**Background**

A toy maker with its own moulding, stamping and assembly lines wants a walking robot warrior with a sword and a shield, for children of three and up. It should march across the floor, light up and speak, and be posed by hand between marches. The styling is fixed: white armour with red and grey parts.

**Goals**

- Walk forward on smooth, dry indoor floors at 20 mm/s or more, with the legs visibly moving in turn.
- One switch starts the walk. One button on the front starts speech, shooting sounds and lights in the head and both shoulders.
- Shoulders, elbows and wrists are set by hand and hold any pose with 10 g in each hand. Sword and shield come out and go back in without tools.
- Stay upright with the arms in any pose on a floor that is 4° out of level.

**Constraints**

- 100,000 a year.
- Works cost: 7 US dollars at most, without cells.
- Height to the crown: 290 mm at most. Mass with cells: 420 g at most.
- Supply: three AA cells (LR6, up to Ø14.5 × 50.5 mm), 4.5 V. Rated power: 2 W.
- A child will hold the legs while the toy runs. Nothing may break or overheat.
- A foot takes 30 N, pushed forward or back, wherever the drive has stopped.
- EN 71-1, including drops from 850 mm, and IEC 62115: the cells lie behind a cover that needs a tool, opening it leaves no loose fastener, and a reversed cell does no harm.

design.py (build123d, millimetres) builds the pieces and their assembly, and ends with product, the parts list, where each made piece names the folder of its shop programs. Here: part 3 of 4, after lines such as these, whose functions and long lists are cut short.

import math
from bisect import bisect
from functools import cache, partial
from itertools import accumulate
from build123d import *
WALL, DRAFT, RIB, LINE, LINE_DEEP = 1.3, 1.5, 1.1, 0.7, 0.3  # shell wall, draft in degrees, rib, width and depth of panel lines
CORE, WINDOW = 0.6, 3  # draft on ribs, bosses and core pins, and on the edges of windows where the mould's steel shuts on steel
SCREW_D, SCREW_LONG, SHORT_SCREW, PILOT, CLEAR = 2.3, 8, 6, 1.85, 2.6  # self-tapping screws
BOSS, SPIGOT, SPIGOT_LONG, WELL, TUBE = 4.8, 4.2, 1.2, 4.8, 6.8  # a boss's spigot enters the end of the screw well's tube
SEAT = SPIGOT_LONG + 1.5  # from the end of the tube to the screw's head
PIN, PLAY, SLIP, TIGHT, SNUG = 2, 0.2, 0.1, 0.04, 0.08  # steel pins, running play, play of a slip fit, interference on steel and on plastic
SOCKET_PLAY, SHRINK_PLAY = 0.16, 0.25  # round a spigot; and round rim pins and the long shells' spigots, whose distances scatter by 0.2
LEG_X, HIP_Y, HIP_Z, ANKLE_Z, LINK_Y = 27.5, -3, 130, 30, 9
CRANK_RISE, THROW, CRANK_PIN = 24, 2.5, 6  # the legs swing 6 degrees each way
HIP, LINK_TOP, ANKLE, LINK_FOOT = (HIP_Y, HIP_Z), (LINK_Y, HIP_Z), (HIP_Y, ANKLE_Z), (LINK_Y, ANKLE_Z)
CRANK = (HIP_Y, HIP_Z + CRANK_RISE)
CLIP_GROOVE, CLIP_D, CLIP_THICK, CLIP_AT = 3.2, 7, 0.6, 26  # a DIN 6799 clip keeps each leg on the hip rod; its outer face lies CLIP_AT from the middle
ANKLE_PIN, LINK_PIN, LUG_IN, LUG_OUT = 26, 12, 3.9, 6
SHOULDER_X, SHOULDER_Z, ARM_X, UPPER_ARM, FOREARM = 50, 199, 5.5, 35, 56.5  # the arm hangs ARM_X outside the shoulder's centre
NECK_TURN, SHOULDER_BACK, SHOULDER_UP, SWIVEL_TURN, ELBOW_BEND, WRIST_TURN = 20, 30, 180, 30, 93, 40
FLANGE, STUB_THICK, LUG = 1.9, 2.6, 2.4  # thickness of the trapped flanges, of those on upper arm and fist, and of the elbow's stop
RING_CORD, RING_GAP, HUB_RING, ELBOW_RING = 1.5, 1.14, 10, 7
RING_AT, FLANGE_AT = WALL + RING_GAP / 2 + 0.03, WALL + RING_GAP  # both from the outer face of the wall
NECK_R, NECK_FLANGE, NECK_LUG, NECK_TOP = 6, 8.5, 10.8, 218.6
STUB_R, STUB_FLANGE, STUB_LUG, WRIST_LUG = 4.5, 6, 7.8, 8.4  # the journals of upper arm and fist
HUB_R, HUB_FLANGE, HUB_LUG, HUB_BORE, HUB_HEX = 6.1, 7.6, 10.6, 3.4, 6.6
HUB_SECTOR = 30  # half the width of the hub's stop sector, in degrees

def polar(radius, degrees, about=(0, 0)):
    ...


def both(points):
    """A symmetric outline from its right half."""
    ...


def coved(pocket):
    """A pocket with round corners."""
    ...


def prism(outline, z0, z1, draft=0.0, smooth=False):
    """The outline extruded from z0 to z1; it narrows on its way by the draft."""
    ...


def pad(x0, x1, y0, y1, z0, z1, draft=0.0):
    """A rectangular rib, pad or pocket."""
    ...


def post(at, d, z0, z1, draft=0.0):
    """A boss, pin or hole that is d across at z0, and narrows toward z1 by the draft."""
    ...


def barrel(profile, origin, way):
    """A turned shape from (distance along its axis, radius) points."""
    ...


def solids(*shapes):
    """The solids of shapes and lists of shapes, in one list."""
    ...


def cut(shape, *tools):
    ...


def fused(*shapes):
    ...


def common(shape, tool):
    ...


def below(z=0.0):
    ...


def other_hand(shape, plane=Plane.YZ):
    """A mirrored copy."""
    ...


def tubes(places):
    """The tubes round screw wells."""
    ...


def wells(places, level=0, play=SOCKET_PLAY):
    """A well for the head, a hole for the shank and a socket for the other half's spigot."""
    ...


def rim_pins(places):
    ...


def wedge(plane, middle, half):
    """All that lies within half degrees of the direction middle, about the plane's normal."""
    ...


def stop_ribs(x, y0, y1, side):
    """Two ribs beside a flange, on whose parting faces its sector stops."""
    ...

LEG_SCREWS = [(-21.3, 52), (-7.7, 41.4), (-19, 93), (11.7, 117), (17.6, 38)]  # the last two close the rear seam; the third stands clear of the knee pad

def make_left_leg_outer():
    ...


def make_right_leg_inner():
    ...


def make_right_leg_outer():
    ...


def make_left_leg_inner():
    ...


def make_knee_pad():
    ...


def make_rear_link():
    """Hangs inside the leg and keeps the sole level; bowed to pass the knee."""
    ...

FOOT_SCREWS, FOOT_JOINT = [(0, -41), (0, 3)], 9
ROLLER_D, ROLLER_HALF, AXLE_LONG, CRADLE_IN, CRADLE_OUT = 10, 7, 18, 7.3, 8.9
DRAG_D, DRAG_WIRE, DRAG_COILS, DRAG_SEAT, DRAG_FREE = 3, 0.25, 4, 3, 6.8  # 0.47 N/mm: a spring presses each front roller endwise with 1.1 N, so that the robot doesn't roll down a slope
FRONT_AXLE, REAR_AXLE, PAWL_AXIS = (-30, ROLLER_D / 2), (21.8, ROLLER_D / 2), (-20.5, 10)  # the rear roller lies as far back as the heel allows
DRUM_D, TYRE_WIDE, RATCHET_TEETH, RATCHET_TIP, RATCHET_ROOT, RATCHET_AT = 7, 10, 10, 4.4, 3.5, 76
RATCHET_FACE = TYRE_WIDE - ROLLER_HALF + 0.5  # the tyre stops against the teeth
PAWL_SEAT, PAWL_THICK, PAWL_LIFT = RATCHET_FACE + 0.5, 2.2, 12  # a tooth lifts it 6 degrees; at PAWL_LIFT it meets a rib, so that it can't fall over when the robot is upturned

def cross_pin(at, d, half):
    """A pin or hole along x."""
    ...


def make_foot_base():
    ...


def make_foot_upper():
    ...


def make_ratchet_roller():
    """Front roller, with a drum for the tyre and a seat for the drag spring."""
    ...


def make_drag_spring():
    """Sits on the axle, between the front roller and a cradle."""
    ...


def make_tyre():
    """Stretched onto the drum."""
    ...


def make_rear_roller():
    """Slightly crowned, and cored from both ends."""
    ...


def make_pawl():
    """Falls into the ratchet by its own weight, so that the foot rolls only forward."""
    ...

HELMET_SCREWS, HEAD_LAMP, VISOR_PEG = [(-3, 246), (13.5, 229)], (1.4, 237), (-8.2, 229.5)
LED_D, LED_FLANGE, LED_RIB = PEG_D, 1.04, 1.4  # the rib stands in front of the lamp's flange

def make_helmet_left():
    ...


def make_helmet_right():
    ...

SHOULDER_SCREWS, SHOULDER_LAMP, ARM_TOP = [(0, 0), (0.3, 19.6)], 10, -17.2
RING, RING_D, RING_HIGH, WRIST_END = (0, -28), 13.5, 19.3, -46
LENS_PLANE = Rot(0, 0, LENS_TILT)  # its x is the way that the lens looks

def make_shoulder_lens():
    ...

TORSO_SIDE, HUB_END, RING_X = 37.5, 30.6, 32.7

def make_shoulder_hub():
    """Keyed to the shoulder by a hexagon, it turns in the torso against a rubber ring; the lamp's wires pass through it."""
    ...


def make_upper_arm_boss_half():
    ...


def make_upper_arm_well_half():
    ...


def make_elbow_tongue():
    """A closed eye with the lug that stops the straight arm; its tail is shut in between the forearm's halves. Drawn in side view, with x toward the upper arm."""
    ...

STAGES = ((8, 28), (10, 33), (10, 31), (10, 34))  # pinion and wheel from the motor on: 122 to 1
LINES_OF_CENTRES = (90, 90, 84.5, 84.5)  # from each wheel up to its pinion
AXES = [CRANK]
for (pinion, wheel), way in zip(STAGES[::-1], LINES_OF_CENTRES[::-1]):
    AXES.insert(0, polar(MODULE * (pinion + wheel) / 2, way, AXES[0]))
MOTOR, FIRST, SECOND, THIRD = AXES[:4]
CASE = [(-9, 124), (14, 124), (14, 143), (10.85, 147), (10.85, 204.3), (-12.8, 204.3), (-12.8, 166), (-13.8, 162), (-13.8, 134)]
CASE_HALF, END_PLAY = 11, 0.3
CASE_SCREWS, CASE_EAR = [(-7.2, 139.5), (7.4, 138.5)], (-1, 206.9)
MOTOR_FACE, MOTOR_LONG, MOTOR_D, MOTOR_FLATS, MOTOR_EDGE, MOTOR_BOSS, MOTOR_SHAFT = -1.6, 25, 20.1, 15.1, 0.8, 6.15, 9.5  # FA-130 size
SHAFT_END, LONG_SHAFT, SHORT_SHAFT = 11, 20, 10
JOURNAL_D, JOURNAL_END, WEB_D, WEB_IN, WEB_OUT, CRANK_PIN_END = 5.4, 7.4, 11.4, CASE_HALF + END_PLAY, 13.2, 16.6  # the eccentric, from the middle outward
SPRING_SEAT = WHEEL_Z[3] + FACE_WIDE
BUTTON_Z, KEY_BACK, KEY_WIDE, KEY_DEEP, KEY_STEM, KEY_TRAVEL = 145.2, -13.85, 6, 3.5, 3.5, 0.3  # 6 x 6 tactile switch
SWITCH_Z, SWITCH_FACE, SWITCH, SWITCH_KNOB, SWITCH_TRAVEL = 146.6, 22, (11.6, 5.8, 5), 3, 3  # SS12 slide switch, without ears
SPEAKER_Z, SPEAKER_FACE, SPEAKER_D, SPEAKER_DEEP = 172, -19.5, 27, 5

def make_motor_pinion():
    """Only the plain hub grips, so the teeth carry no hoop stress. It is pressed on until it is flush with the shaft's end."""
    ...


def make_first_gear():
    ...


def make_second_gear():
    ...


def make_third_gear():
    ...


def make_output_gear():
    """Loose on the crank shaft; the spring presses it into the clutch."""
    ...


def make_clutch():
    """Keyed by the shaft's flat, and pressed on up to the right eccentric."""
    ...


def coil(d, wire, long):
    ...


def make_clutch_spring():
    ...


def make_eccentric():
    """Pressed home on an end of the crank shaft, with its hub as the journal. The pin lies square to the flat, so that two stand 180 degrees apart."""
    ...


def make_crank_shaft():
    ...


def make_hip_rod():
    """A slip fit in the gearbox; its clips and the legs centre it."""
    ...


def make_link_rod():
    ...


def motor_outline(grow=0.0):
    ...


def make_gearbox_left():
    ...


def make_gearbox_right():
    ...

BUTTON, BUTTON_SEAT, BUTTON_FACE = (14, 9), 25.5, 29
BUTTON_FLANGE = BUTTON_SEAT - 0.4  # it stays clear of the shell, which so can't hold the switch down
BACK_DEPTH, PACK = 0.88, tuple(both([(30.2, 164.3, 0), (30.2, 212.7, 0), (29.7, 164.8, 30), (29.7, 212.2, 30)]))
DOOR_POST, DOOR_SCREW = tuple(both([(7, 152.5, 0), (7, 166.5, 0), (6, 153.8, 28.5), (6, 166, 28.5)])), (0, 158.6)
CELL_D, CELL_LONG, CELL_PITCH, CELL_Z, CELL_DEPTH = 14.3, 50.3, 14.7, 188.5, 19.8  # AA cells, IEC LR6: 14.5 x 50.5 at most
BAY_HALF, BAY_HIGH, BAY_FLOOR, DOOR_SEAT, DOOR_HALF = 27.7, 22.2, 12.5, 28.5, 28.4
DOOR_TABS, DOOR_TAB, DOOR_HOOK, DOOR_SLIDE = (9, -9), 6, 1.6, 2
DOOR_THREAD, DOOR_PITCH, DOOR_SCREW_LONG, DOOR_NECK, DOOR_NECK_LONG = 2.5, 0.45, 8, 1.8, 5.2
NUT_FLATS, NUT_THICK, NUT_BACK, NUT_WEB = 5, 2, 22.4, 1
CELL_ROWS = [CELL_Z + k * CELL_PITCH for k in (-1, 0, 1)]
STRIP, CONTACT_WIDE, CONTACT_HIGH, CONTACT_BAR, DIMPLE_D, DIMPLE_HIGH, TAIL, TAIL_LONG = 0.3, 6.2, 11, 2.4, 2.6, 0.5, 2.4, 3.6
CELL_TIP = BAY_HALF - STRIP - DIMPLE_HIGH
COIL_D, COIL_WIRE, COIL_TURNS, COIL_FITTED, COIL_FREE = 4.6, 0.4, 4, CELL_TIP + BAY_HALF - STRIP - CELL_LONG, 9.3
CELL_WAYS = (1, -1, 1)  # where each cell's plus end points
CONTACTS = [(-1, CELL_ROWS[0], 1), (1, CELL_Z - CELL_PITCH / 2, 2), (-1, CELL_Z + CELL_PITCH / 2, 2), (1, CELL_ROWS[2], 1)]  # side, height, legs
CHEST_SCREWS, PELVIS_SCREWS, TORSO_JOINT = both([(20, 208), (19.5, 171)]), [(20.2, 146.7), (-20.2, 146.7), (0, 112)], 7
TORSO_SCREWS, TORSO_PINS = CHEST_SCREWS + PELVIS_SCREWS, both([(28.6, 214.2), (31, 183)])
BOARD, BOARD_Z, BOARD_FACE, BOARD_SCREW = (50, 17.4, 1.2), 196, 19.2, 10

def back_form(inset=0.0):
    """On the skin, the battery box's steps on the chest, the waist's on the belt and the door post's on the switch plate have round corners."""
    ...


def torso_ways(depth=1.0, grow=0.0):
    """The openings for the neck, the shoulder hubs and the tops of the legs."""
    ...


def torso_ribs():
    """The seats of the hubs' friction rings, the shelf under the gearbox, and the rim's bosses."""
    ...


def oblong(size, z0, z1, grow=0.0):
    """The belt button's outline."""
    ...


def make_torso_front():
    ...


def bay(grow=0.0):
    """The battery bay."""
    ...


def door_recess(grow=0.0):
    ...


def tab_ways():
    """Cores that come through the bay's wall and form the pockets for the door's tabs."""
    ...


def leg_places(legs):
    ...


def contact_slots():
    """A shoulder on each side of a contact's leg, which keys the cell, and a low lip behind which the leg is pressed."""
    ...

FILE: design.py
def contact_seats():
    """The bay's corner is square only where a contact's leg stands."""
    return [pad(s * (BAY_HALF - 1), s * BAY_HALF, y + leg - CONTACT_WIDE / 2 - 0.3, y + leg + CONTACT_WIDE / 2 + 0.3, BAY_FLOOR, BAY_FLOOR + 1, -CORE) for s, y, legs in CONTACTS for leg in leg_places(legs)]


def screw_way(grow=0.0):
    """The pocket in which the loosened screw's tip moves when the door is slid down."""
    (x, y), half = DOOR_SCREW, DOOR_THREAD / 2 + PLAY + grow
    return pad(x - half, x + half, y - DOOR_SLIDE - half, y + half, NUT_BACK + NUT_THICK + NUT_WEB - grow, DOOR_SEAT + 1, -1)


def nut_seat():
    hexagon = [polar((NUT_FLATS - TIGHT) / math.sqrt(3), 60 * k, DOOR_SCREW) for k in range(6)]
    return [prism(hexagon, NUT_BACK - 1, NUT_BACK + NUT_THICK), post(DOOR_SCREW, DOOR_THREAD + 0.2, NUT_BACK, DOOR_SEAT), screw_way()]


def make_torso_back():
    """Drawn as seen from the front, like the other half, and turned over at the end."""
    room, wall, case_back, case_top = back_form(WALL), BAY_FLOOR - WALL, CASE[1][0], CASE[4][1]
    hub, (long, high, _) = TORSO_SIDE - WALL - 0.4 - FLANGE, SWITCH
    pocket = cut(pad(-long / 2 - 1.3, long / 2 + 1.3, SWITCH_Z - high / 2 - 1.3, SWITCH_Z + high / 2 + 1.3, SWITCH_FACE - 2.8, 30), pad(-long / 2 - 0.08, long / 2 + 0.08, SWITCH_Z - high / 2 - 0.08, SWITCH_Z + high / 2 + 0.08, 0, 31))
    low = CELL_Z - BAY_HIGH - WALL
    box = [pad(-BAY_HALF - WALL, BAY_HALF + WALL, low, 216, wall, 34, -CORE), pad(-29.4, 29.4, 180, 215, 18, 34, -CORE),
           *(pad(s * 10, s * PACK[0][0], low - 1.1, 185, wall + 0.1, 34, -CORE) for s in (1, -1))]  # round the bay
    ribs = [*torso_ribs(), *tubes(TORSO_SCREWS), *box, pocket, post(DOOR_SCREW, NUT_FLATS + 3.4, NUT_BACK + 0.1, 30, -CORE),
            *(pad(s * 7.4, s * (7.4 + RIB), 119, 136, 17, 30, -CORE) for s in (1, -1)),  # stiffen the strip between the legs
            *stop_ribs(0, NECK_TOP - FLANGE_AT - FLANGE - 0.1, NECK_TOP, NECK_FLANGE + 0.3),
            pad(-RIB / 2, RIB / 2, 128, 134, case_back + 0.1, 30, -CORE), pad(-8, 8, case_top + 0.12, case_top + 1.3, 5, wall + 1, -CORE),  # locate the gearbox
            pad(MOTOR_FACE - MOTOR_LONG - 1.3, MOTOR_FACE - MOTOR_LONG - 0.15, MOTOR[1], MOTOR[1] + 5, 5.5, wall + 1, -CORE)]  # keeps the motor in
    first, last = SHOULDER_UP - 180 + HUB_SECTOR, 180 - SHOULDER_BACK - HUB_SECTOR  # from the top, where the hub's sector doesn't reach
    unswept = Pos(0, SHOULDER_Z) * cut(wedge(Plane.YZ, (first + last) / 2, (last - first) / 2), cross_pin((0, 0), 2 * HUB_FLANGE + 0.5, 50))
    for s in (1, -1):
        stops = fused([pad(s * (hub - 1), s * TORSO_SIDE, SHOULDER_Z + low, SHOULDER_Z + top, 0, 30, -CORE) for low, top in ((6.4, 20), (-5.6, -2.8))])  # the shoulder's
        ribs += [pad(s * (CASE_HALF + 0.15), s * (CASE_HALF + 1.3), 176, 182, 6, wall + 1, -CORE), common(stops, unswept)]
    with BuildPart() as back:
        add(back_form())
        add(solids(below(), cut(fused(coved(bay()), contact_seats()), contact_slots()), door_recess()), mode=Mode.SUBTRACT)
        add(cut(room, ribs), mode=Mode.SUBTRACT)
        add([*(post(at, TUBE - 0.15, -TORSO_JOINT, 0.5, -CORE) for at in TORSO_SCREWS), *rim_pins(TORSO_PINS)])
        tails = [pad(s * (BAY_HALF - 1.1), s * (BAY_HALF + 0.05), y - TAIL / 2 - 0.3, y + TAIL / 2 + 0.3, 9, BAY_FLOOR + 0.5) for s, y, n in CONTACTS if n == 1]
        knob = pad(-(SWITCH_KNOB + SWITCH_TRAVEL) / 2 - 0.3, (SWITCH_KNOB + SWITCH_TRAVEL) / 2 + 0.3, SWITCH_Z - SWITCH_KNOB / 2 - 0.3, SWITCH_Z + SWITCH_KNOB / 2 + 0.3, 20, 30)
        add([*torso_ways(BACK_DEPTH), *wells(TORSO_SCREWS, -TORSO_JOINT, SHRINK_PLAY), *tab_ways(), *tails, knob, *nut_seat()], mode=Mode.SUBTRACT)
    return other_hand(back.part, Plane.XY)


def make_battery_door():
    """Slides up under the rim with two tabs, and keeps its one screw. Its z = 0 lies on the seat."""
    top, low = CELL_Z + BAY_HIGH, PACK[0][1] + 0.8
    with BuildPart() as door:
        with BuildSketch() as outline:
            Polygon(*both([(4.6, DOOR_SCREW[1] - 4), (5.4, low), (DOOR_HALF, low), (DOOR_HALF, top)]), align=None)
            fillet(outline.vertices(), 1.2)
            with Locations(DOOR_SCREW):
                Circle(DOOR_THREAD / 2, mode=Mode.SUBTRACT)  # tapped, so that the screw can't drop out
        extrude(amount=WALL)
        with BuildSketch(Plane.XY.offset(WALL)):  # thumb grip
            with Locations((0, low + 8)), GridLocations(0, 2.4, 1, 4):
                SlotOverall(16, 1)
        extrude(amount=0.5)
        for x in DOOR_TABS:
            add([pad(x - DOOR_TAB / 2, x + DOOR_TAB / 2, top - 3, top, -1.3, 0.5), pad(x - DOOR_TAB / 2, x + DOOR_TAB / 2, top - 3, top + DOOR_HOOK, -1.3, -0.1)])
        with BuildSketch():  # ribs that keep the cells down
            with Locations((0, CELL_Z + 1)), GridLocations(32, 0, 2, 1):
                Rectangle(RIB, 36)
        extrude(amount=CELL_DEPTH + CELL_D / 2 + 0.3 - DOOR_SEAT)
    return door.part


def make_belt_button():
    end, hollow, bore = -KEY_BACK + KEY_DEEP + 2, BUTTON_FACE - 1.3, KEY_STEM / 2 - 0.03
    with BuildPart() as button:
        add(oblong(BUTTON, BUTTON_FLANGE + 1, BUTTON_FACE))
        fillet(button.faces().sort_by(Axis.Z)[-1].edges(), 1)
        add([oblong(BUTTON, BUTTON_FLANGE, BUTTON_FLANGE + 1), oblong(BUTTON, BUTTON_FLANGE - RIB, BUTTON_FLANGE, 1)])
        add(prism(both([(3.6, BUTTON_Z - 3.2), (5.6, BUTTON_Z - 1.4), (5.6, BUTTON_Z + 1.4), (3.6, BUTTON_Z + 3.2)]), BUTTON_FLANGE - RIB, hollow, 2), mode=Mode.SUBTRACT)
        add(post((0, BUTTON_Z), KEY_STEM + 2.2, end, hollow + 0.2, -CORE))
        add(pad(-2.4, 2.4, BUTTON_Z - 3.6, BUTTON_Z + 3.6, BUTTON_FLANGE - RIB, hollow + 0.2, -1))
        add(barrel([(end, KEY_STEM / 2 + 0.2), (end + 0.3, bore), (end + 2, bore), (end + 2, 1.2), (hollow, 1.1)], (0, BUTTON_Z), (0, 0, 1)), mode=Mode.SUBTRACT)
    return button.part


CONTACT_HOLE, CONTACT_HOLE_AT, DIMPLE_AT = 1.6, 2.4, CELL_DEPTH - BAY_FLOOR
CONTACT_BARB = [(0, 0.7), (0.2, 1.9), (0, 2)]  # on the outer edges, it bites into the slot


def contact_outline(legs):
    """One leg with a solder tail, or two under a bar."""
    edge = leg_places(legs)[-1] + CONTACT_WIDE / 2
    start = [(TAIL / 2, -TAIL_LONG), (TAIL / 2, 0)] if legs == 1 else [(edge - CONTACT_WIDE, CONTACT_HIGH), (edge - CONTACT_WIDE, 0)]
    return both([*start, (edge, 0), *((edge + x, y) for x, y in CONTACT_BARB), (edge, CONTACT_HIGH + CONTACT_BAR * (legs - 1))])


def contact(legs):
    """A plate that stands on y = 0. The dimple on each leg meets a cell's nub, or centres a coil."""
    dimple = lambda x, z: barrel([(z, DIMPLE_D / 2 + DIMPLE_HIGH), (z + DIMPLE_HIGH, DIMPLE_D / 2)], (x, DIMPLE_AT), (0, 0, 1))
    with BuildPart() as plate:
        with BuildSketch():
            Polygon(*contact_outline(legs), align=None)
            with Locations(*((x, CONTACT_HOLE_AT) for x in leg_places(legs))):
                Circle(CONTACT_HOLE / 2, mode=Mode.SUBTRACT)  # the die's pilot holes
        extrude(amount=STRIP)
        add([dimple(x, STRIP) for x in leg_places(legs)])
        add([dimple(x, 0) for x in leg_places(legs)], mode=Mode.SUBTRACT)
    return plate.part


def make_contact_spring():
    return coil(COIL_D, COIL_WIRE, COIL_FITTED)


def make_end_contact():
    return contact(1)


def make_bridge_contact():
    return contact(2)


# The board lies in the chest with its parts facing back, so its x points to the robot's right
# Cells and switch have four ways, motor and button three, so that their plugs can't be swapped; the three lamps' have one pin-out
SOCKET_PITCH = {4: 2, 3: 2, 2: 1.5}  # JST PH, side entry, for power and motor; JST ZH, top entry, for the lamps, whose plugs go in from the open side of the chest
SOCKET_MOUTH_AT, SOCKET_HIGH, LAMP_SOCKET_HIGH, LAMP_PLUG_HIGH = 6.25, 4.8, 4.5, 5.6
POWER_X, DRIVE_X, POWER_Y, LAMP_X, LAMP_Y = 18.3, 19.3, SOCKET_MOUTH_AT - BOARD[1] / 2, 21, 5.6
SOCKETS = {"J1": (-POWER_X, POWER_Y, 0, 4), "J2": (DRIVE_X, POWER_Y, 0, 3), "J3": (-LAMP_X, LAMP_Y, -90, 2), "J4": (LAMP_X, LAMP_Y, -90, 2), "J5": (-14.6, LAMP_Y, -90, 2)}  # x, y, turn, ways
SPEAKER_PADS, PIN_HOLE, BOARD_CORNER = [(-1.8, -6.8), (1.8, -6.8)], 0.75, 1


def poles(ways):
    return [(k - (ways - 1) / 2) * SOCKET_PITCH[ways] for k in range(ways)]


def make_sound_board():
    with BuildPart() as board:
        with BuildSketch():
            RectangleRounded(*BOARD[:2], BOARD_CORNER)
            with Locations((BOARD_SCREW, 0), (-BOARD_SCREW, 0)):
                Circle(CLEAR / 2, mode=Mode.SUBTRACT)
            with Locations(*(polar(x, turn, (u, v)) for u, v, turn, ways in SOCKETS.values() for x in poles(ways)), *SPEAKER_PADS):
                Circle(PIN_HOLE / 2, mode=Mode.SUBTRACT)
        extrude(amount=BOARD[2])
    return board.part


# ---------------------------------------------------------------- Bought parts
def make_screw(long):
    with BuildPart() as screw:
        with BuildSketch(Plane.XZ):
            Polygon((0, -long), (0.25, -long), (SCREW_D / 2, 1.84 - long), (SCREW_D / 2, 0), (2.2, 0), (2.2, 1.1), (1.45, 1.91), (0, 1.91), align=None)
        revolve(axis=Axis.Z)
        with Locations((0, 0, 1.91)):
            Box(2.2, 0.5, 2, mode=Mode.SUBTRACT)
            Box(0.5, 2.2, 2, mode=Mode.SUBTRACT)
    return screw.part


def make_door_screw():
    r, neck, tip = DOOR_THREAD / 2, DOOR_NECK / 2, -DOOR_SCREW_LONG
    with BuildPart() as screw:
        with BuildSketch(Plane.XZ):
            Polygon((0, tip), (r - 0.3, tip), (r, tip + 0.3), (r, -DOOR_NECK_LONG), (neck, -DOOR_NECK_LONG), (neck, 0), (2.5, 0), (2.5, 1.2), (1.6, 2.1), (0, 2.1), align=None)
        revolve(axis=Axis.Z)
        with Locations((0, 0, 2.1)):
            Box(2.8, 0.6, 2.6, mode=Mode.SUBTRACT)
            Box(0.6, 2.8, 2.6, mode=Mode.SUBTRACT)
    return screw.part


def make_nut():
    with BuildPart() as nut:
        with BuildSketch():
            RegularPolygon(NUT_FLATS / 2, 6, major_radius=False)
            Circle(DOOR_THREAD / 2, mode=Mode.SUBTRACT)
        extrude(amount=NUT_THICK)
    return nut.part


def make_clip():
    """Its mouth faces -y."""
    with BuildPart() as clip:
        with BuildSketch():
            Circle(CLIP_D / 2)
            Circle(CLIP_GROOVE / 2, mode=Mode.SUBTRACT)
            Rectangle(2.8, CLIP_D, align=(Align.CENTER, Align.MAX), mode=Mode.SUBTRACT)
            with Locations(*(polar(1.7, turn) for turn in (30, 150))):
                Circle(0.9, mode=Mode.SUBTRACT)
        extrude(amount=CLIP_THICK)
    return clip.part


def make_pin(long):
    with BuildPart() as pin:
        Cylinder(PIN / 2, long, align=(Align.CENTER, Align.CENTER, Align.MIN))
        chamfer(pin.edges().filter_by(GeomType.CIRCLE), 0.2)
    return pin.part

def make_ring(bore):
    with BuildPart() as ring:
        Torus((bore + RING_CORD) / 2, RING_CORD / 2)
    return ring.part


def make_cell():
    with BuildPart() as cell:
        add(barrel([(0, CELL_D / 2 - 0.4), (0.5, CELL_D / 2), (48.6, CELL_D / 2), (49.1, CELL_D / 2 - 0.4), (49.1, 2.55), (CELL_LONG, 2.55)], (0, 0), (0, 0, 1)))
    return cell.part


def make_led():
    with BuildPart() as led:
        add([post((0, 0), 3.8, 0, 1), post((0, 0), LED_D, 1, 3.66), pad(-1.5, 1.5, -0.25, 0.25, -4, 0)])
        with Locations((0, 0, 3.66)):
            Sphere(LED_D / 2, arc_size1=0, align=(Align.CENTER, Align.CENTER, Align.MIN))
    return led.part


MOTOR_TAGS = [(-6, -4), (6, -4)]


def make_motor():
    with BuildPart() as motor:
        extrude(motor_outline(), MOTOR_LONG, (0, 0, -1))
        fillet(motor.faces().sort_by(Axis.Z)[-1].edges(), MOTOR_EDGE)
        add([post((0, 0), MOTOR_BOSS, 0, -MOTOR_FACE), post((0, 0), 10, -MOTOR_LONG - 2, -MOTOR_LONG), *(pad(x - 0.8, x + 0.8, y - 0.2, y + 0.2, -MOTOR_LONG - 2, -MOTOR_LONG) for x, y in MOTOR_TAGS)])
        add(post((0, 0), PIN + 0.04, -MOTOR_LONG, 2), mode=Mode.SUBTRACT)
    return motor.part


def make_motor_shaft():
    with BuildPart() as shaft:
        add(post((0, 0), PIN, 0.1 - MOTOR_LONG, MOTOR_SHAFT))
    return shaft.part


def make_speaker():
    r = SPEAKER_D / 2
    with BuildPart() as speaker:
        with BuildSketch(Plane.XZ):
            Polygon((0, 0.6), (4, 1.4), (r - 1.5, 0.4), (r - 1.5, 0), (r, 0), (r, 2.2), (6.5, 2.6), (6.5, SPEAKER_DEEP), (0, SPEAKER_DEEP), align=None)
        revolve(axis=Axis.Z)
        add(pad(-3, 3, 8, 11, 2, 3))  # solder tags
    return speaker.part


def make_tactile_switch():
    half = KEY_WIDE / 2
    with BuildPart() as switch:
        add([pad(-half, half, -half, half, 0, KEY_DEEP), *(pad(x - 0.35, x + 0.35, -half - 2.2, half + 2.2, 0.3, 0.6) for x in (-2, 2))])
        add(post((0, 0), KEY_STEM + 0.1, KEY_DEEP - 1.5 - KEY_TRAVEL, 5), mode=Mode.SUBTRACT)
    return switch.part


def make_plunger():
    with BuildPart() as plunger:
        add(post((0, 0), KEY_STEM, KEY_DEEP - 1.5, KEY_DEEP + 4))
    return plunger.part


def make_slide_switch():
    (long, high, deep), slot = SWITCH, (SWITCH_KNOB + SWITCH_TRAVEL) / 2
    with BuildPart() as switch:
        add([pad(-long / 2, long / 2, -high / 2, high / 2, -deep, 0), *(pad(x - 0.6, x + 0.6, -0.2, 0.2, -deep - 2.5, -deep) for x in (-3, 0, 3))])
        add(pad(-slot, slot, -SWITCH_KNOB / 2 - 0.05, SWITCH_KNOB / 2 + 0.05, -2.05, 1), mode=Mode.SUBTRACT)
    return switch.part


def make_slider():
    with BuildPart() as slider:
        add(pad(-SWITCH_KNOB / 2, SWITCH_KNOB / 2, -SWITCH_KNOB / 2, SWITCH_KNOB / 2, -2, 4.5))
    return slider.part


def power_nose(ways, grow=0.0):
    half = poles(ways)[-1] + 1.3 + grow
    return [pad(-half, half, -SOCKET_MOUTH_AT - 0.5, -1.2, 0.6 - grow, 3.9 + grow), pad(-0.5 - grow, 0.5 + grow, -SOCKET_MOUTH_AT - 0.5, -2.5, 3, 4.4 + grow)]  # with its key


def make_power_socket(ways):
    half = poles(ways)[-1] + 1.95
    with BuildPart() as socket:
        add([pad(-half, half, -SOCKET_MOUTH_AT, 1.35, 0, SOCKET_HIGH), *(post((x, 0), 0.65, -2.6, 0) for x in poles(ways))])
        add(power_nose(ways, -0.01), mode=Mode.SUBTRACT)
    return socket.part


def make_power_plug(ways):
    half = poles(ways)[-1] + 1.9
    with BuildPart() as plug:
        add([*power_nose(ways), pad(-half, half, -SOCKET_MOUTH_AT - 1.7, -SOCKET_MOUTH_AT - 0.1, 0.2, 4.6)])
    return plug.part


def lamp_nose(grow=0.0):
    return [pad(-1.6 - grow, 1.6 + grow, -1.3 - grow, 0.7 + grow, 1.3, LAMP_SOCKET_HIGH + 0.5), pad(-0.4 - grow, 0.4 + grow, -1.7 - grow, 0, 2.4, LAMP_SOCKET_HIGH + 0.5)]  # with its key


def lamp_housing(z0, z1):
    half = poles(2)[-1] + 1.5
    return pad(-half, half, -2.2, 1.3, z0, z1)


def make_lamp_socket():
    with BuildPart() as socket:
        add([lamp_housing(0, LAMP_SOCKET_HIGH), *(post((x, 0), 0.5, -2.7, 0) for x in poles(2))])
        add(lamp_nose(-0.01), mode=Mode.SUBTRACT)
    return socket.part


def make_lamp_plug():
    with BuildPart() as plug:
        add([*lamp_nose(), lamp_housing(LAMP_SOCKET_HIGH + 0.1, LAMP_PLUG_HIGH)])
    return plug.part


# ---------------------------------------------------------------- The pose
CRANK_ANGLE, SHOULDER_ANGLE = 68, 6  # the left eccentric's direction from +y, and both arms' forward swing
SWIVEL_ANGLE, ELBOW_ANGLE, WRIST_ANGLE = {1: 15, -1: 5}, {1: 41.5, -1: 91}, {1: 16, -1: 0}
SWORD_TWIST, SHIELD_TWIST = -13, 12
SIDES = {1: "left", -1: "right"}
SIDE, FRONT, BACK = Plane.YZ.location, Plane.XZ.location, Plane((0, 0, 0), x_dir=(-1, 0, 0), z_dir=(0, 1, 0)).location
OVER = Rot(180, 0, 0)


def eccentric_at(s):
    return polar(s * THROW, CRANK_ANGLE, CRANK)


def swing(s):
    y, z = eccentric_at(s)
    return -math.degrees(math.atan2(y - HIP_Y, z - HIP_Z))


def swung(s, pivot):
    return Pos(s * LEG_X, *pivot) * Rot(swing(s), 0, 0) * Pos(0, -pivot[0], -pivot[1])


def leg_at(s):
    return swung(s, HIP) * SIDE


def foot_at(s):
    y, z = polar(HIP_Z - ANKLE_Z, swing(s) - 90, HIP)
    return Pos(s * LEG_X, y - HIP_Y, z - ANKLE_Z)


def shoulder_at(s):
    return Pos(s * SHOULDER_X, 0, SHOULDER_Z) * Rot(-SHOULDER_ANGLE, 0, 0) * FRONT


def elbow_at(s):
    return shoulder_at(s) * Pos(s * ARM_X, -UPPER_ARM) * Rot(0, s * SWIVEL_ANGLE[s], 0)


def upper_arm_at(s):
    """Its z points to the robot's left, and its x backward."""
    return elbow_at(s) * Rot(0, 90, 0)


def forearm_at(s):
    return elbow_at(s) * Rot(-ELBOW_ANGLE[s], 0, 0)


def fist_at(s):
    return forearm_at(s) * Pos(0, -FOREARM) * Rot(0, -s * WRIST_ANGLE[s], 0)


def hub_at(s):
    return shoulder_at(s) * Pos(-s * SHOULDER_X, 0) * Rot(0, 90 - s * 90, 0)


def lens_at(s):
    """Its x is the way that the lens looks."""
    return shoulder_at(s) * Rot(0, 90 - s * 90, 0) * LENS_PLANE


def axle_at(s, at, along=0.0):
    return foot_at(s) * SIDE * Pos(*at, along)


def gear_at(k):
    """Gear k from the motor on, turned so that its teeth stand in the gaps of the next."""
    angle = CRANK_ANGLE
    for (pinion, wheel), way in list(zip(STAGES, LINES_OF_CENTRES))[k:][::-1]:
        angle = way + 180 + 180 / pinion - (angle - way) * wheel / pinion
    return SIDE * Pos(*AXES[k]) * Rot(0, 0, angle)


def contact_at(s, high):
    return Plane((s * BAY_HALF, BAY_FLOOR, high), x_dir=(0, 0, s), z_dir=(-s, 0, 0)).location


def socket_at(name):
    x, y, turn, _ = SOCKETS[name]
    return BOARD_AT * Pos(x, y, BOARD[2]) * Rot(0, 0, turn)


def heads(frame, places, z=SEAT):
    """Screws whose heads lie at z, on the +z side of the frame or, if z is negative, on the other."""
    return [frame * Pos(*at, z) * (OVER if z < 0 else Pos()) for at in places]


def point(frame, *xyz):
    return [round(c, 3) for c in (frame * Pos(*xyz)).position]


def way(frame, *xyz):
    return [round(c, 5) for c in (frame * Pos(*xyz)).position - frame.position]


BOARD_AT = Pos(0, -BOARD_FACE, BOARD_Z) * BACK
MOTOR_AT = SIDE * Pos(*MOTOR, MOTOR_FACE)
KEY_AT, SWITCH_AT, SPEAKER_AT = Pos(0, KEY_BACK, BUTTON_Z) * FRONT, Pos(0, SWITCH_FACE, SWITCH_Z) * BACK, Pos(0, SPEAKER_FACE, SPEAKER_Z) * BACK
HEAD_LAMP_AT = Pos(0, *HEAD_LAMP) * FRONT
GRIP_AT = fist_at(-1) * Rot(0, 0, SHIELD_TWIST) * FRONT


# ---------------------------------------------------------------- Pieces, joints, wires and order of assembly
WHITE, RED, GREY, NATURAL, POM = "#f2eff0 plastic", "#c8101e plastic", "#5e5e60 plastic", "#efeadc plastic", "acetal (POM)"
MOULDED = {("ABS", WHITE): ["Torso back", "Torso front", "Battery door", "Helmet left", "Helmet right", "Left leg outer", "Left leg inner", "Right leg outer", "Right leg inner", "Rear link", "Foot base",
                            "Left shoulder front", "Left shoulder back", "Right shoulder front", "Right shoulder back", "Upper arm boss half", "Upper arm well half", "Elbow tongue",
                            "Left forearm top", "Left forearm bottom", "Right forearm top", "Right forearm bottom", "Shield", "Shield grip", "Gearbox left", "Gearbox right"],
           ("ABS", RED): ["Knee pad", "Foot upper", "Belt button"], ("ABS", GREY): ["Left fist", "Right fist"], ("ABS", "#b9babb plastic"): ["Sword"],
           ("PC", "#2b211e plastic"): ["Visor"], ("PC", "#e81c28 plastic"): ["Shoulder lens"], ("TPE", "black rubber"): ["Tyre"],
           (POM, NATURAL): ["Motor pinion", "First gear", "Second gear", "Third gear", "Output gear", "Clutch", "Eccentric", "Shoulder hub", "Ratchet roller", "Rear roller", "Pawl"]}
MOTOR_NAME, KEY_NAME, SWITCH_NAME = "130-size DC motor 4.5 V 1.4 W 9000 rpm", "tactile switch 6 x 6 x 7.5, 12 V 50 mA", "slide switch SS12 series without ears, 3 mm travel, 12 V 1 A"
X, Y, Z = [1, 0, 0], [0, 1, 0], [0, 0, 1]


def piece_list():
    made = lambda name, material, finish, **more: {name: {"folder": name.lower().replace(" ", "_"), "material": material, "finish": finish, **more}}
    pieces = {}
    for (material, finish), names in MOULDED.items():
        for name in names:
            pieces |= made(name, material, finish)
    for material, names in (("bolt steel 23MnB4", ("Crank shaft", "Hip rod", "Link rod")), ("steel DC01", ("End contact", "Bridge contact")), ("spring steel", ("Contact spring", "Drag spring"))):
        for name in names:
            pieces |= made(name, material, "nickel")
    pieces |= made("Clutch spring", "spring steel", "steel") | made("Sound board", "FR4", "green plastic")
    pieces |= {f"{name} screw": {"bought": f"TAPPING {SCREW_D}x{SCREW_LONG}"} for name in ("Torso", "Gearbox", "Leg", "Foot", "Helmet", "Shoulder", "Elbow", "Forearm")}
    thread = {"male": True, "d": DOOR_THREAD, "pitch": DOOR_PITCH, "from": [0, 0, -DOOR_NECK_LONG], "to": [0, 0, -DOOR_SCREW_LONG]}
    pieces |= {"Door screw": {"bought": f"captive pan head screw M{DOOR_THREAD} x {DOOR_SCREW_LONG} with a waisted shank", "material": "steel", "finish": "nickel", "grams": 0.45, "threads": [thread]},
               "Door nut": {"bought": f"ISO4032 M{DOOR_THREAD}"}, "Hip clip": {"bought": f"DIN6799 {CLIP_GROOVE}"}}
    pieces |= {"Board screw": {"bought": f"TAPPING {SCREW_D}x{SHORT_SCREW}"}}
    pieces |= {name: {"bought": f"ISO2338 {PIN}x{long}"} for name, long in (("Short gear shaft", SHORT_SHAFT), ("Gear shaft", LONG_SHAFT), ("Ankle pin", ANKLE_PIN), ("Link pin", LINK_PIN), ("Axle", AXLE_LONG))}
    pieces |= {"Cell": {"bought": "CELL AA", "grams": 23}, "Head LED": {"bought": f"LED {LED_D}"}, "Shoulder LED": {"bought": f"LED {LED_D}"}}
    pieces |= {f"{name} ring": {"bought": f"ORING {bore:g}x{RING_CORD}"} for name, bore in (("Shoulder", HUB_RING), ("Swivel", 2 * STUB_R), ("Elbow", ELBOW_RING), ("Wrist", 2 * STUB_R), ("Neck", 2 * NECK_R))}
    units = [("Motor", MOTOR_NAME, "steel", "steel", 16), ("Motor shaft", MOTOR_NAME, "steel", "steel", 1), ("Speaker", "speaker 27 mm, 8 ohm 0.25 W", "steel", "steel", 4.5),
             ("Tactile switch", KEY_NAME, "PA6", "black plastic", 0.2), ("Switch plunger", KEY_NAME, "PA6", "black plastic", 0.06),
             ("Slide switch", SWITCH_NAME, "steel", "steel", 0.7), ("Switch slider", SWITCH_NAME, "PA6", "black plastic", 0.07),
             ("Power socket", "connector socket JST S4B-PH-K, 2 A", "PA6", NATURAL, 0.3), ("Power plug", "connector plug JST PHR-4 with crimp contacts, 2 A", "PA6", NATURAL, 0.2),
             ("Motor socket", "connector socket JST S3B-PH-K, 2 A", "PA6", NATURAL, 0.24), ("Motor plug", "connector plug JST PHR-3 with crimp contacts, 2 A", "PA6", NATURAL, 0.15),
             ("Lamp socket", "connector socket JST B2B-ZR, 1 A", "PA6", NATURAL, 0.08), ("Lamp plug", "connector plug JST ZHR-2 with crimp contacts, 1 A", "PA6", NATURAL, 0.06)]
    return pieces | {name: {"bought": bought, "material": material, "finish": finish, "grams": grams} for name, bought, material, finish, grams in units}


def copies(piece, count):
    return [f"{piece}-{k + 1}" for k in range(count)]


def own(piece, s, count=0):
    """That side's copy of a piece which both sides share, or its count copies."""
    return copies(piece, 2 * count)[count * (s < 0):][:count] if count else f"{piece}-{1 + (s < 0)}"


def hand(piece, s):
    """That side's mirrored piece."""
    return f"{SIDES[s].title()} {piece}-1"


def times(k, vector):
    return [round(k * c, 5) for c in vector]


TRAIN = [("rotor", "Motor pinion-1"), ("first gear", "First gear-1"), ("second gear", "Second gear-1"), ("third gear", "Third gear-1"), ("crank", "Output gear-1")]
# The output gear is loose on its shaft; it turns with the crank only until the clutch slips
DRIVE_BODIES = {name: [gear] for name, gear in TRAIN} | {"rotor": ["Motor shaft-1", "Motor pinion-1"],
                                                         "crank": ["Crank shaft-1", "Output gear-1", "Clutch-1", "Clutch spring-1", *copies("Eccentric", 2)]}


def leg_bodies(s):
    parts = {"leg": [hand("leg outer", s), hand("leg inner", s), own("Knee pad", s), *own("Leg screw", s, len(LEG_SCREWS))], "link": [own("Rear link", s)],
             "foot": [own("Foot base", s), own("Foot upper", s), *own("Foot screw", s, 2), own("Ankle pin", s), own("Link pin", s), *own("Axle", s, 2)],
             "front roller": [own("Ratchet roller", s), own("Tyre", s), own("Drag spring", s)], "rear roller": [own("Rear roller", s)], "pawl": [own("Pawl", s)]}
    return {f"{SIDES[s]} {name}": members for name, members in parts.items()}


def arm_bodies(s):
    parts = {"shoulder": [hand("shoulder front", s), hand("shoulder back", s), *own("Shoulder screw", s, 2), *(own(p, s) for p in ("Shoulder hub", "Shoulder ring", "Shoulder lens", "Shoulder LED"))],
             "upper arm": [own(p, s) for p in ("Upper arm boss half", "Upper arm well half", "Elbow screw", "Elbow ring", "Swivel ring")],
             "forearm": [hand("forearm top", s), hand("forearm bottom", s), own("Elbow tongue", s), *own("Forearm screw", s, 2)],
             "fist": [hand("fist", s), own("Wrist ring", s), *(["Sword-1"] if s > 0 else ["Shield grip-1", "Shield-1"])]}
    return {f"{SIDES[s]} {name}": members for name, members in parts.items()}


PLUGS = [(f"{kind} socket-{k}", f"{kind} plug-{k}") for kind, count in (("Power", 1), ("Motor", 1), ("Lamp", 3)) for k in range(1, count + 1)]
COILS = list(zip(copies("Contact spring", 3), ["End contact-1", *copies("Bridge contact", 2)]))
JOINS = [*([a, b, "press"] for a, b in [("Motor pinion-1", "Motor shaft-1"), ("Motor-1", "Gearbox right-1"), ("Clutch-1", "Crank shaft-1"), ("Door nut-1", "Torso back-1"), ("Belt button-1", "Switch plunger-1"),
                                        ("Head LED-1", "Helmet left-1"), *PLUGS]),
         *([contact, "Torso back-1", "press"] for contact in [*copies("End contact", 2), *copies("Bridge contact", 2)]),
         *([socket, "Sound board-1", "solder"] for socket, _ in PLUGS), *([spring, plate, "solder"] for spring, plate in COILS), ["Speaker-1", "Torso front-1", "glue"], ["Shield-1", "Shield grip-1", "glue"],
         ["Sword-1", "Left fist-1", "snap"], ["Shield grip-1", "Right fist-1", "snap"]]


def limb_joins(s):
    pairs = [(own("Eccentric", s), "Crank shaft-1"), (own("Tyre", s), own("Ratchet roller", s)), (own("Shoulder LED", s), hand("shoulder front", s))]
    return [*([a, b, "press"] for a, b in pairs), [own("Hip clip", s), "Hip rod-1", "snap"]]


def hinge(name, on, at, axis=X, moves=None, **more):
    return {"name": name, "type": "hinge", "on": on, "moves": moves or name, "at": list(at), "axis": axis, **more}


TORSO_JOINTS = [*(hinge(name, "torso", (0, *at)) for (name, _), at in list(zip(TRAIN, AXES))[::-1]),
                hinge("neck", "torso", (0, 0, NECK_TOP), Z, "head", range=[-NECK_TURN, NECK_TURN], holds_by=["Neck ring-1", "Torso back-1"]),
                {"name": "button", "type": "slide", "on": "torso", "moves": "button", "at": point(KEY_AT, 0, 0, KEY_DEEP), "axis": Y, "range": [0, KEY_TRAVEL]},
                {"name": "slider", "type": "slide", "on": "torso", "moves": "slider", "at": point(SWITCH_AT, 0, 0, 0), "axis": X, "range": [0, SWITCH_TRAVEL], "holds_by": ["Switch slider-1", "Slide switch-1"]}]
TORSO_STOPS = [{"joint": joint, "at": at, "between": pair} for joint, at, pair in [
    ("neck", NECK_TURN, ["Helmet left-1", "Torso back-1"]), ("neck", -NECK_TURN, ["Helmet right-1", "Torso back-1"]),
    ("button", KEY_TRAVEL, ["Switch plunger-1", "Tactile switch-1"]),
    ("slider", 0, ["Switch slider-1", "Slide switch-1"]), ("slider", SWITCH_TRAVEL, ["Switch slider-1", "Slide switch-1"])]]


def leg_joints(s):
    side, at = SIDES[s], lambda place: point(axle_at(s, place), 0, 0, 0)
    return [hinge(f"{side} hip", "torso", (s * LEG_X, *HIP), moves=f"{side} leg"), hinge(f"{side} link", "torso", (s * LEG_X, *LINK_TOP)),
            hinge(f"{side} ankle", f"{side} leg", at(ANKLE), moves=f"{side} foot"), hinge(f"{side} front roller", f"{side} foot", at(FRONT_AXLE)),
            hinge(f"{side} rear roller", f"{side} foot", at(REAR_AXLE)), hinge(f"{side} pawl", f"{side} foot", at(PAWL_AXIS), range=[-PAWL_LIFT, 2])]


def pawl_stops():
    return [{"joint": f"{side} pawl", "at": -PAWL_LIFT, "between": [own("Pawl", s), own("Foot upper", s)]} for s, side in SIDES.items()]


def leg_loops(s):
    side = SIDES[s]
    return [{"between": [f"{side} leg", "crank"], "type": "slot", "at": [s * (WEB_OUT + CRANK_PIN_END) / 2, *eccentric_at(s)], "axis": X, "along": way(leg_at(s), 0, 1, 0)},
            {"between": [f"{side} link", f"{side} foot"], "at": point(axle_at(s, LINK_FOOT), 0, 0, 0), "axis": X}]


def arm_ranges(s):
    return {"shoulder": [-SHOULDER_BACK - SHOULDER_ANGLE, SHOULDER_UP - SHOULDER_ANGLE], "swivel": [-SWIVEL_TURN - SWIVEL_ANGLE[s], SWIVEL_TURN - SWIVEL_ANGLE[s]],
            "elbow": [-ELBOW_ANGLE[s], ELBOW_BEND - ELBOW_ANGLE[s]], "wrist": [-WRIST_TURN - WRIST_ANGLE[s], WRIST_TURN - WRIST_ANGLE[s]]}


def arm_joints(s):
    side, reach = SIDES[s], arm_ranges(s)
    first = {(-1, "elbow"): {"after": {"right shoulder": 60}}}  # the shield's point would meet the knee
    chain = [("shoulder", "torso", "shoulder", shoulder_at(s), (-1, 0, 0), [own("Shoulder ring", s), "Torso back-1"]),
             ("swivel", f"{side} shoulder", "upper arm", elbow_at(s) * Pos(0, UPPER_ARM + ARM_TOP), (0, s, 0), [own("Swivel ring", s), hand("shoulder front", s)]),
             ("elbow", f"{side} upper arm", "forearm", elbow_at(s), (-1, 0, 0), [own("Elbow ring", s), own("Elbow tongue", s)]),
             ("wrist", f"{side} forearm", "fist", forearm_at(s) * Pos(0, WRIST_END), (0, -s, 0), [own("Wrist ring", s), hand("forearm top", s)])]
    return [hinge(f"{side} {name}", on, point(frame, 0, 0, 0), way(frame, *axis), f"{side} {link}", range=reach[name], holds_by=pair, **first.get((s, name), {}))
            for name, on, link, frame, axis, pair in chain]


def arm_stops(s):
    halves = [own("Upper arm well half", s), own("Upper arm boss half", s)][::s]
    meeting = {"shoulder": [[own("Shoulder hub", s), "Torso back-1"]] * 2, "swivel": [[half, hand("shoulder back", s)] for half in halves],
               "elbow": [[part, own("Upper arm boss half", s)] for part in (own("Elbow tongue", s), hand("forearm top", s))], "wrist": [[hand("fist", s), hand(f"forearm {half}", s)] for half in ("bottom", "top")]}
    return [{"joint": f"{SIDES[s]} {name}", "at": at, "between": pair} for name, ends in arm_ranges(s).items() for at, pair in zip(ends, meeting[name])]


POWER_WIRE, SIGNAL_WIRE, WORLD = 0.9, 0.8, Pos()  # 28 and 30 AWG, stranded
PLUG_Y, PLUG_Z = BOARD[2] + 2.3 - BOARD_FACE, BOARD_Z - BOARD[1] / 2 - 1.7  # where the wires leave the two lower plugs
LAMP_PLUG_Y, LAMP_PLUG_Z = BOARD[2] + LAMP_PLUG_HIGH - BOARD_FACE, BOARD_Z + LAMP_Y  # and the three upper ones


def lead(d, colour, *places):
    """A wire through (point, direction), or (point, direction, body, frame) outside the torso."""
    spot = lambda at, heading, link="torso", frame=WORLD: [link, point(frame, *at), way(frame, *Vector(*heading).normalized())]
    return {"d": d, "finish": f"{colour} plastic", "through": [spot(*place) for place in places]}


def pole(name, pin):
    """The end of a wire in a pin of J1 or J2."""
    x, _, _, ways = SOCKETS[name]
    return (-x - poles(ways)[pin - 1], PLUG_Y, PLUG_Z), Z


def torso_wires():
    tail, motor_end, tag = BAY_HALF - STRIP - POWER_WIRE / 2, MOTOR_FACE - MOTOR_LONG - 1, MOTOR[1] + MOTOR_TAGS[0][1] - 0.2
    front, back, down = (0, -1, 0), (0, 1, 0), (0, 0, -1)
    wires = [lead(POWER_WIRE, "red", ((tail, 9.8, CELL_ROWS[2]), front), ((23, 1, 195), (0, -0.4, -1)), ((21.6, -11.5, 180.5), front), pole("J1", 1)),
             lead(POWER_WIRE, "black", ((-tail, 9.8, CELL_ROWS[0]), front), ((-24, -3, 176.6), (0.4, -1, 0.1)), ((-10, -14.3, 179.2), X), ((13.5, -14.6, 179.2), X), pole("J1", 2)),
             lead(POWER_WIRE, "red", ((motor_end, MOTOR[0] + MOTOR_TAGS[0][0], tag), down), ((-24.6, -11.5, 181.4), (0.55, -0.83, 0)), pole("J2", 3)),
             lead(POWER_WIRE, "black", ((motor_end, MOTOR[0] + MOTOR_TAGS[1][0], tag), down), ((-23.5, -1, 182), (0.3, -1, -0.2)), ((-19.8, -11.5, 180.8), front), pole("J2", 2))]
    for k, colour in enumerate(("orange", "red")):  # the slide switch
        wires.append(lead(POWER_WIRE, colour, ((3 - 3 * k, SWITCH_FACE - 6.7, SWITCH_Z + 0.2), Z), ((9.5 - k, 13.6, 158 + k), (0.7, -0.3, 0.7)), ((14.6 - 1.1 * k, 8.6, 166), (0, -0.6, 0.8)),
                          ((14.8 - 1.1 * k, -1, 176), (0, -0.9, 0.5)), ((17.4 - 2 * k, -11, 180.6), (0.1, -1, 0.1)), pole("J1", 3 + k)))
    legs = [((x, KEY_BACK - 1, BUTTON_Z + 4.9), Z) for x in (-2, 2)]  # the belt button, whose return is soldered to the motor's ground tag
    wires += [lead(SIGNAL_WIRE, "yellow", legs[0], ((-9, -15.3, 161), (-0.5, 0, 1)), ((-14, -15.6, 172), (-0.35, 0, 1)), pole("J2", 1)),
              lead(SIGNAL_WIRE, "black", legs[1], ((-6, -14.2, 162), (-0.6, 0.05, 1)), ((-12.9, -12.4, 170), (-0.4, 0.6, 0.6)), ((-15.5, -2, 177), (-0.4, 0.8, 0.4)), ((-23.5, 4.6, 182), (-0.9, 0.3, 0.5)),
                   ((motor_end, MOTOR[0] + MOTOR_TAGS[1][0] + 0.7, tag), Z))]
    for (x, y), colour in zip(SPEAKER_PADS, ("white", "blue")):
        wires.append(lead(SIGNAL_WIRE, colour, ((-x, BOARD[2] - BOARD_FACE, BOARD_Z + y), back), ((-x, -14.8, 185.7), down), ((-x, SPEAKER_FACE + 3.4, SPEAKER_Z + 9.5), (0, -0.5, -1))))
    return wires


def shoulder_wires(s):
    """From the board through the hub, where they twist as the arm turns, and over the screw boss to the lamp's legs."""
    link, frame, high = f"{SIDES[s]} shoulder", shoulder_at(s), SHOULDER_Z + 2
    return [lead(SIGNAL_WIRE, colour, ((s * LAMP_X, LAMP_PLUG_Y, LAMP_PLUG_Z + k * poles(2)[1]), Y), ((s * 25.2, -9.9, LAMP_PLUG_Z + 0.3 + k / 2), (s, 0, 0)), ((s * 28.4, -5.4, high + 0.3 + k / 2), Y),
                 ((s * (HUB_END + 1.4), -0.4, high + k / 2), (s, 0, 0)), ((-s * 8.6, 1.2, k / 2), (s, 0.15, 0), link, frame), ((s * 0.5, 8, k), (s, 0.35, 0), link, frame),
                 ((SHOULDER_LAMP - 2.5, 0.25, 1.2 * s * k), (0, -1, 0), link, lens_at(s))) for k, colour in ((1, "black"), (-1, "red"))]


def head_wires():
    x = -SOCKETS["J5"][0]
    return [lead(SIGNAL_WIRE, colour, ((x, LAMP_PLUG_Y, LAMP_PLUG_Z - k * poles(2)[1]), Y), ((x - 0.4, 0.6 * k - 8.6, 206), (-0.3, 0.1, 1)), ((8, 0.6 * k - 6, 211), (-1, 0.5, 0.3)), ((k, -2, NECK_TOP - 2), (-0.1, 0.2, 1)),
                 ((k, 3, 227), (0, 0.3, 1), "head"), ((1.2 * k, HEAD_LAMP[0] + 2.8, HEAD_LAMP[1] - 0.25), Z, "head")) for k, colour in ((1, "red"), (-1, "black"))]


def put(names, source=None, travel=30, **more):
    return {"put": [names] if isinstance(names, str) else names, **({"from": source, "travel": travel} if source else {}), **more}


def group(name, first, *steps):
    return {"group": name, "steps": [put(first), *steps]}


def leg_steps(s):
    side, out, inward, down = SIDES[s], times(s, X), times(-s, X), times(-1, Z)
    front, rear = own("Axle", s, 2)
    return [group(f"{side} front roller", own("Ratchet roller", s), put(own("Tyre", s), times(-1, X), 14), put(own("Drag spring", s), X, 8), put(front, X, 20)), group(f"{side} rear roller", own("Rear roller", s), put(rear, X, 20)),
            group(f"{side} leg", own("Foot base", s), put(f"@{side} front roller", Z, 40), put(f"@{side} rear roller", Z, 40), put(own("Pawl", s), Z, 40), put(own("Foot upper", s), Z, 40),
                  put(own("Foot screw", s, 2), down, 20), put(own("Rear link", s), Z, 15), put(own("Link pin", s), out, 35), put(own("Ankle pin", s), out, 45), put(hand("leg outer", s), out, 35),
                  put(own("Knee pad", s), inward, 35), put(hand("leg inner", s), inward, 35), put(own("Leg screw", s, len(LEG_SCREWS)), inward, 35))]


def arm_steps(s):
    """The rings that are "opened" are stretched over their flanges."""
    side, front, behind, under = SIDES[s], way(shoulder_at(s), 0, 0, 1), way(shoulder_at(s), 0, 0, -1), way(forearm_at(s), 0, 0, -1)
    beside = way(upper_arm_at(s), 0, 0, -1)
    return [group(f"{side} hub", own("Shoulder hub", s), put(own("Shoulder ring", s), times(-s, X), 6)), group(f"{side} fist", hand("fist", s), put(own("Wrist ring", s), in_place="opened")),
            group(f"{side} arm", own("Upper arm boss half", s), put(own("Elbow ring", s), beside, 12), put(own("Elbow tongue", s), beside, 12), put(own("Upper arm well half", s), beside, 15), put(own("Elbow screw", s), beside, 20),
                  put(own("Swivel ring", s), in_place="opened"), put(hand("shoulder front", s), front), put(own("Shoulder LED", s), behind), put(f"@{side} hub", behind), put(own("Shoulder lens", s), behind, 40), put(hand("shoulder back", s), behind),
                  put(own("Shoulder screw", s, 2), behind), put(hand("forearm top", s), way(forearm_at(s), 0, -1, 0)), put(f"@{side} fist", under), put(hand("forearm bottom", s), under),
                  put(own("Forearm screw", s, 2), under))]


def order():
    """The plugs hang on their leads, and go into the screwed-in board while the chest lies open beside the back."""
    left, right, front, back = X, times(-1, X), times(-1, Y), Y
    coiled = [group(f"contact {k + 1}", plate, put(spring, times(s, X), 5)) for k, (s, (spring, plate)) in enumerate(zip(CELL_WAYS, COILS))]
    return [group("crank", "Eccentric-2", put("Crank shaft-1", left, 10)), group("motor", ["Motor-1", "Motor shaft-1"], put("Motor pinion-1", left, 10)),
            *leg_steps(1), *leg_steps(-1),
            group("walker", "Gearbox right-1", put([*copies("Gear shaft", 2), "Short gear shaft-1"], left), put("@crank", right), put("Clutch-1", left), put("Output gear-1", left),
                  put("Third gear-1", left), put("@motor", right), put("First gear-1", left), put("Second gear-1", left), put(["Tactile switch-1", "Switch plunger-1"], left),
                  put("Gearbox left-1", left), put(copies("Gearbox screw", 3), left), put("Clutch spring-1", left, 15), put("Eccentric-1", left, 10), put(["Hip rod-1", "Link rod-1"], left, 55),
                  put("@left leg", left, 45), put("@right leg", right, 45), *(put(own("Hip clip", s), way(leg_at(s), 0, 1, 0), 15) for s in SIDES)),
            *arm_steps(1), *arm_steps(-1),
            group("head", "Helmet left-1", put("Head LED-1", path=[[0, 4.4, 0], [-25, 0, 0]]), put("Visor-1", right), put("Helmet right-1", right), put(copies("Helmet screw", 2), right), put("Neck ring-1", in_place="opened")),
            group("board", "Sound board-1", put([socket for socket, _ in PLUGS], back, 10)),
            group("chest", "Torso front-1", put("Belt button-1", back, 35), put("Speaker-1", back), put("@board", back), put(copies("Board screw", 2), back, 35),
                  put(["Power plug-1", "Motor plug-1"], path=[[0, 0, -6], [0, 25, 0]]), put(copies("Lamp plug", 3), back, 25)),
            group("shield", "Shield grip-1", put("Shield-1", way(GRIP_AT, 0, 0, 1), 20)),
            *coiled, put("Torso back-1"), *(put(f"@{part['group']}", back) for part in coiled), put("End contact-2", back), put("Door nut-1", front, 40), put(["Slide switch-1", "Switch slider-1"], front, 40),
            put("@walker", front, 70), put("@left arm", front, 50), put("@right arm", front, 50), put("@head", front, 50), put("@chest", front, 22), put(copies("Torso screw", len(TORSO_SCREWS)), back, 50),
            put(copies("Cell", 3), back), put("Battery door-1", path=[[0, 0, -DOOR_SLIDE], [0, 10, 0]]), put("Door screw-1", back, 12),
            put("Sword-1", way(fist_at(1), 0, 0, 1), 28), put("@shield", path=[way(fist_at(-1), 0, 0, 23), way(GRIP_AT, 0, 0, 30)])]


if __name__ == "__main__":
    screw, short_screw = make_screw(SCREW_LONG), make_screw(SHORT_SCREW)
    knee_pad, link, foot_base, foot_upper = make_knee_pad(), make_rear_link(), make_foot_base(), make_foot_upper()
    ratchet_roller, drag_spring, tyre, rear_roller, pawl = make_ratchet_roller(), make_drag_spring(), make_tyre(), make_rear_roller(), make_pawl()
    lens, hub, ring, led, eccentric, clip = make_shoulder_lens(), make_shoulder_hub(), make_ring(HUB_RING), make_led(), make_eccentric(), make_clip()
    cell, end_contact, bridge_contact, contact_spring = make_cell(), make_end_contact(), make_bridge_contact(), make_contact_spring()
    stub_ring, elbow_ring = make_ring(2 * STUB_R), make_ring(ELBOW_RING)
    boss_half, well_half, tongue = make_upper_arm_boss_half(), make_upper_arm_well_half(), make_elbow_tongue()
    pins = {long: make_pin(long) for long in (SHORT_SHAFT, LINK_PIN, AXLE_LONG, LONG_SHAFT, ANKLE_PIN)}
    lamp_socket, lamp_plug = make_lamp_socket(), make_lamp_plug()
    assembly = Compound(children=[
        FRONT * make_torso_back(),  # Torso back-1
        FRONT * make_torso_front(),  # Torso front-1
        *[at * screw for at in heads(BACK * Pos(0, 0, -TORSO_JOINT), TORSO_SCREWS)],  # Torso screw
        Pos(0, DOOR_SEAT) * BACK * make_battery_door(),  # Battery door-1
        BACK * Pos(*DOOR_SCREW, DOOR_SEAT + WALL) * make_door_screw(),  # Door screw-1
        BACK * Pos(*DOOR_SCREW, NUT_BACK) * make_nut(),  # Door nut-1
        *[Pos(s * (CELL_TIP - CELL_LONG), CELL_DEPTH, z) * Rot(0, s * 90, 0) * cell for s, z in zip(CELL_WAYS, CELL_ROWS)],  # Cell
        *[contact_at(s, z) * end_contact for s, z, legs in CONTACTS if legs == 1],  # End contact
        *[contact_at(s, z) * bridge_contact for s, z, legs in CONTACTS if legs == 2],  # Bridge contact
        *[contact_at(-s, z) * Pos(0, DIMPLE_AT, STRIP) * contact_spring for s, z in zip(CELL_WAYS, CELL_ROWS)],  # Contact spring
        SWITCH_AT * make_slide_switch(),  # Slide switch-1
        SWITCH_AT * Pos(SWITCH_TRAVEL / 2, 0) * make_slider(),  # Switch slider-1
        KEY_AT * make_tactile_switch(),  # Tactile switch-1
        KEY_AT * make_plunger(),  # Switch plunger-1
        FRONT * make_belt_button(),  # Belt button-1
        SPEAKER_AT * make_speaker(),  # Speaker-1
        BOARD_AT * make_sound_board(),  # Sound board-1
        *[at * short_screw for at in heads(BOARD_AT, both([(BOARD_SCREW, 0)]), BOARD[2])],  # Board screw
        socket_at("J1") * make_power_socket(4),  # Power socket-1
        socket_at("J1") * make_power_plug(4),  # Power plug-1
        socket_at("J2") * make_power_socket(3),  # Motor socket-1
        socket_at("J2") * make_power_plug(3),  # Motor plug-1
        *[socket_at(name) * lamp_socket for name in ("J3", "J4", "J5")],  # Lamp socket
        *[socket_at(name) * lamp_plug for name in ("J3", "J4", "J5")],  # Lamp plug
        SIDE * make_gearbox_right(),  # Gearbox right-1
        SIDE * make_gearbox_left(),  # Gearbox left-1
        *[at * screw for at in heads(SIDE, [*CASE_SCREWS, CASE_EAR])],  # Gearbox screw
        MOTOR_AT * make_motor(),  # Motor-1
        MOTOR_AT * make_motor_shaft(),  # Motor shaft-1
        gear_at(0) * make_motor_pinion(),  # Motor pinion-1
        gear_at(1) * make_first_gear(),  # First gear-1
        gear_at(2) * make_second_gear(),  # Second gear-1
        gear_at(3) * make_third_gear(),  # Third gear-1
        gear_at(4) * make_output_gear(),  # Output gear-1
        gear_at(4) * make_clutch(),  # Clutch-1
        gear_at(4) * Pos(0, 0, SPRING_SEAT) * make_clutch_spring(),  # Clutch spring-1
        gear_at(4) * make_crank_shaft(),  # Crank shaft-1
        *[gear_at(4) * Rot(0, 90 - s * 90, 0) * eccentric for s in SIDES],  # Eccentric
        SIDE * Pos(*FIRST, SHAFT_END - SHORT_SHAFT) * pins[SHORT_SHAFT],  # Short gear shaft-1
        *[SIDE * Pos(*at, SHAFT_END - LONG_SHAFT) * pins[LONG_SHAFT] for at in (SECOND, THIRD)],  # Gear shaft
        SIDE * Pos(*HIP) * make_hip_rod(),  # Hip rod-1

        SIDE * Pos(*LINK_TOP) * make_link_rod(),  # Link rod-1
        *[SIDE * Pos(*HIP) * Rot(0, 90 - s * 90, s * swing(s)) * Pos(0, 0, CLIP_AT - CLIP_THICK) * clip for s in SIDES],  # Hip clip
        leg_at(1) * make_left_leg_outer(),  # Left leg outer-1
        leg_at(1) * make_left_leg_inner(),  # Left leg inner-1
        leg_at(-1) * make_right_leg_outer(),  # Right leg outer-1
        leg_at(-1) * make_right_leg_inner(),  # Right leg inner-1
        *[at * screw for s in SIDES for at in heads(leg_at(s), LEG_SCREWS, -s * SEAT)],  # Leg screw
        *[swung(s, HIP) * FRONT * knee_pad for s in SIDES],  # Knee pad
        *[swung(s, LINK_TOP) * SIDE * link for s in SIDES],  # Rear link
        *[foot_at(s) * foot_base for s in SIDES],  # Foot base
        *[foot_at(s) * foot_upper for s in SIDES],  # Foot upper
        *[at * screw for s in SIDES for at in heads(foot_at(s) * Pos(0, 0, FOOT_JOINT), FOOT_SCREWS, -SEAT)],  # Foot screw
        *[axle_at(s, ANKLE, -ANKLE_PIN / 2) * pins[ANKLE_PIN] for s in SIDES],  # Ankle pin
        *[axle_at(s, LINK_FOOT, -LINK_PIN / 2) * pins[LINK_PIN] for s in SIDES],  # Link pin
        *[axle_at(s, at, -AXLE_LONG / 2) * pins[AXLE_LONG] for s in SIDES for at in (FRONT_AXLE, REAR_AXLE)],  # Axle
        *[axle_at(s, FRONT_AXLE) * ratchet_roller for s in SIDES],  # Ratchet roller
        *[axle_at(s, FRONT_AXLE, DRAG_SEAT) * drag_spring for s in SIDES],  # Drag spring
        *[axle_at(s, FRONT_AXLE, RATCHET_FACE - TYRE_WIDE / 2) * tyre for s in SIDES],  # Tyre
        *[axle_at(s, REAR_AXLE) * rear_roller for s in SIDES],  # Rear roller
        *[axle_at(s, PAWL_AXIS) * pawl for s in SIDES],  # Pawl
        SIDE * make_helmet_left(),  # Helmet left-1
        SIDE * make_helmet_right(),  # Helmet right-1
        *[at * screw for at in heads(SIDE, HELMET_SCREWS, -SEAT)],  # Helmet screw
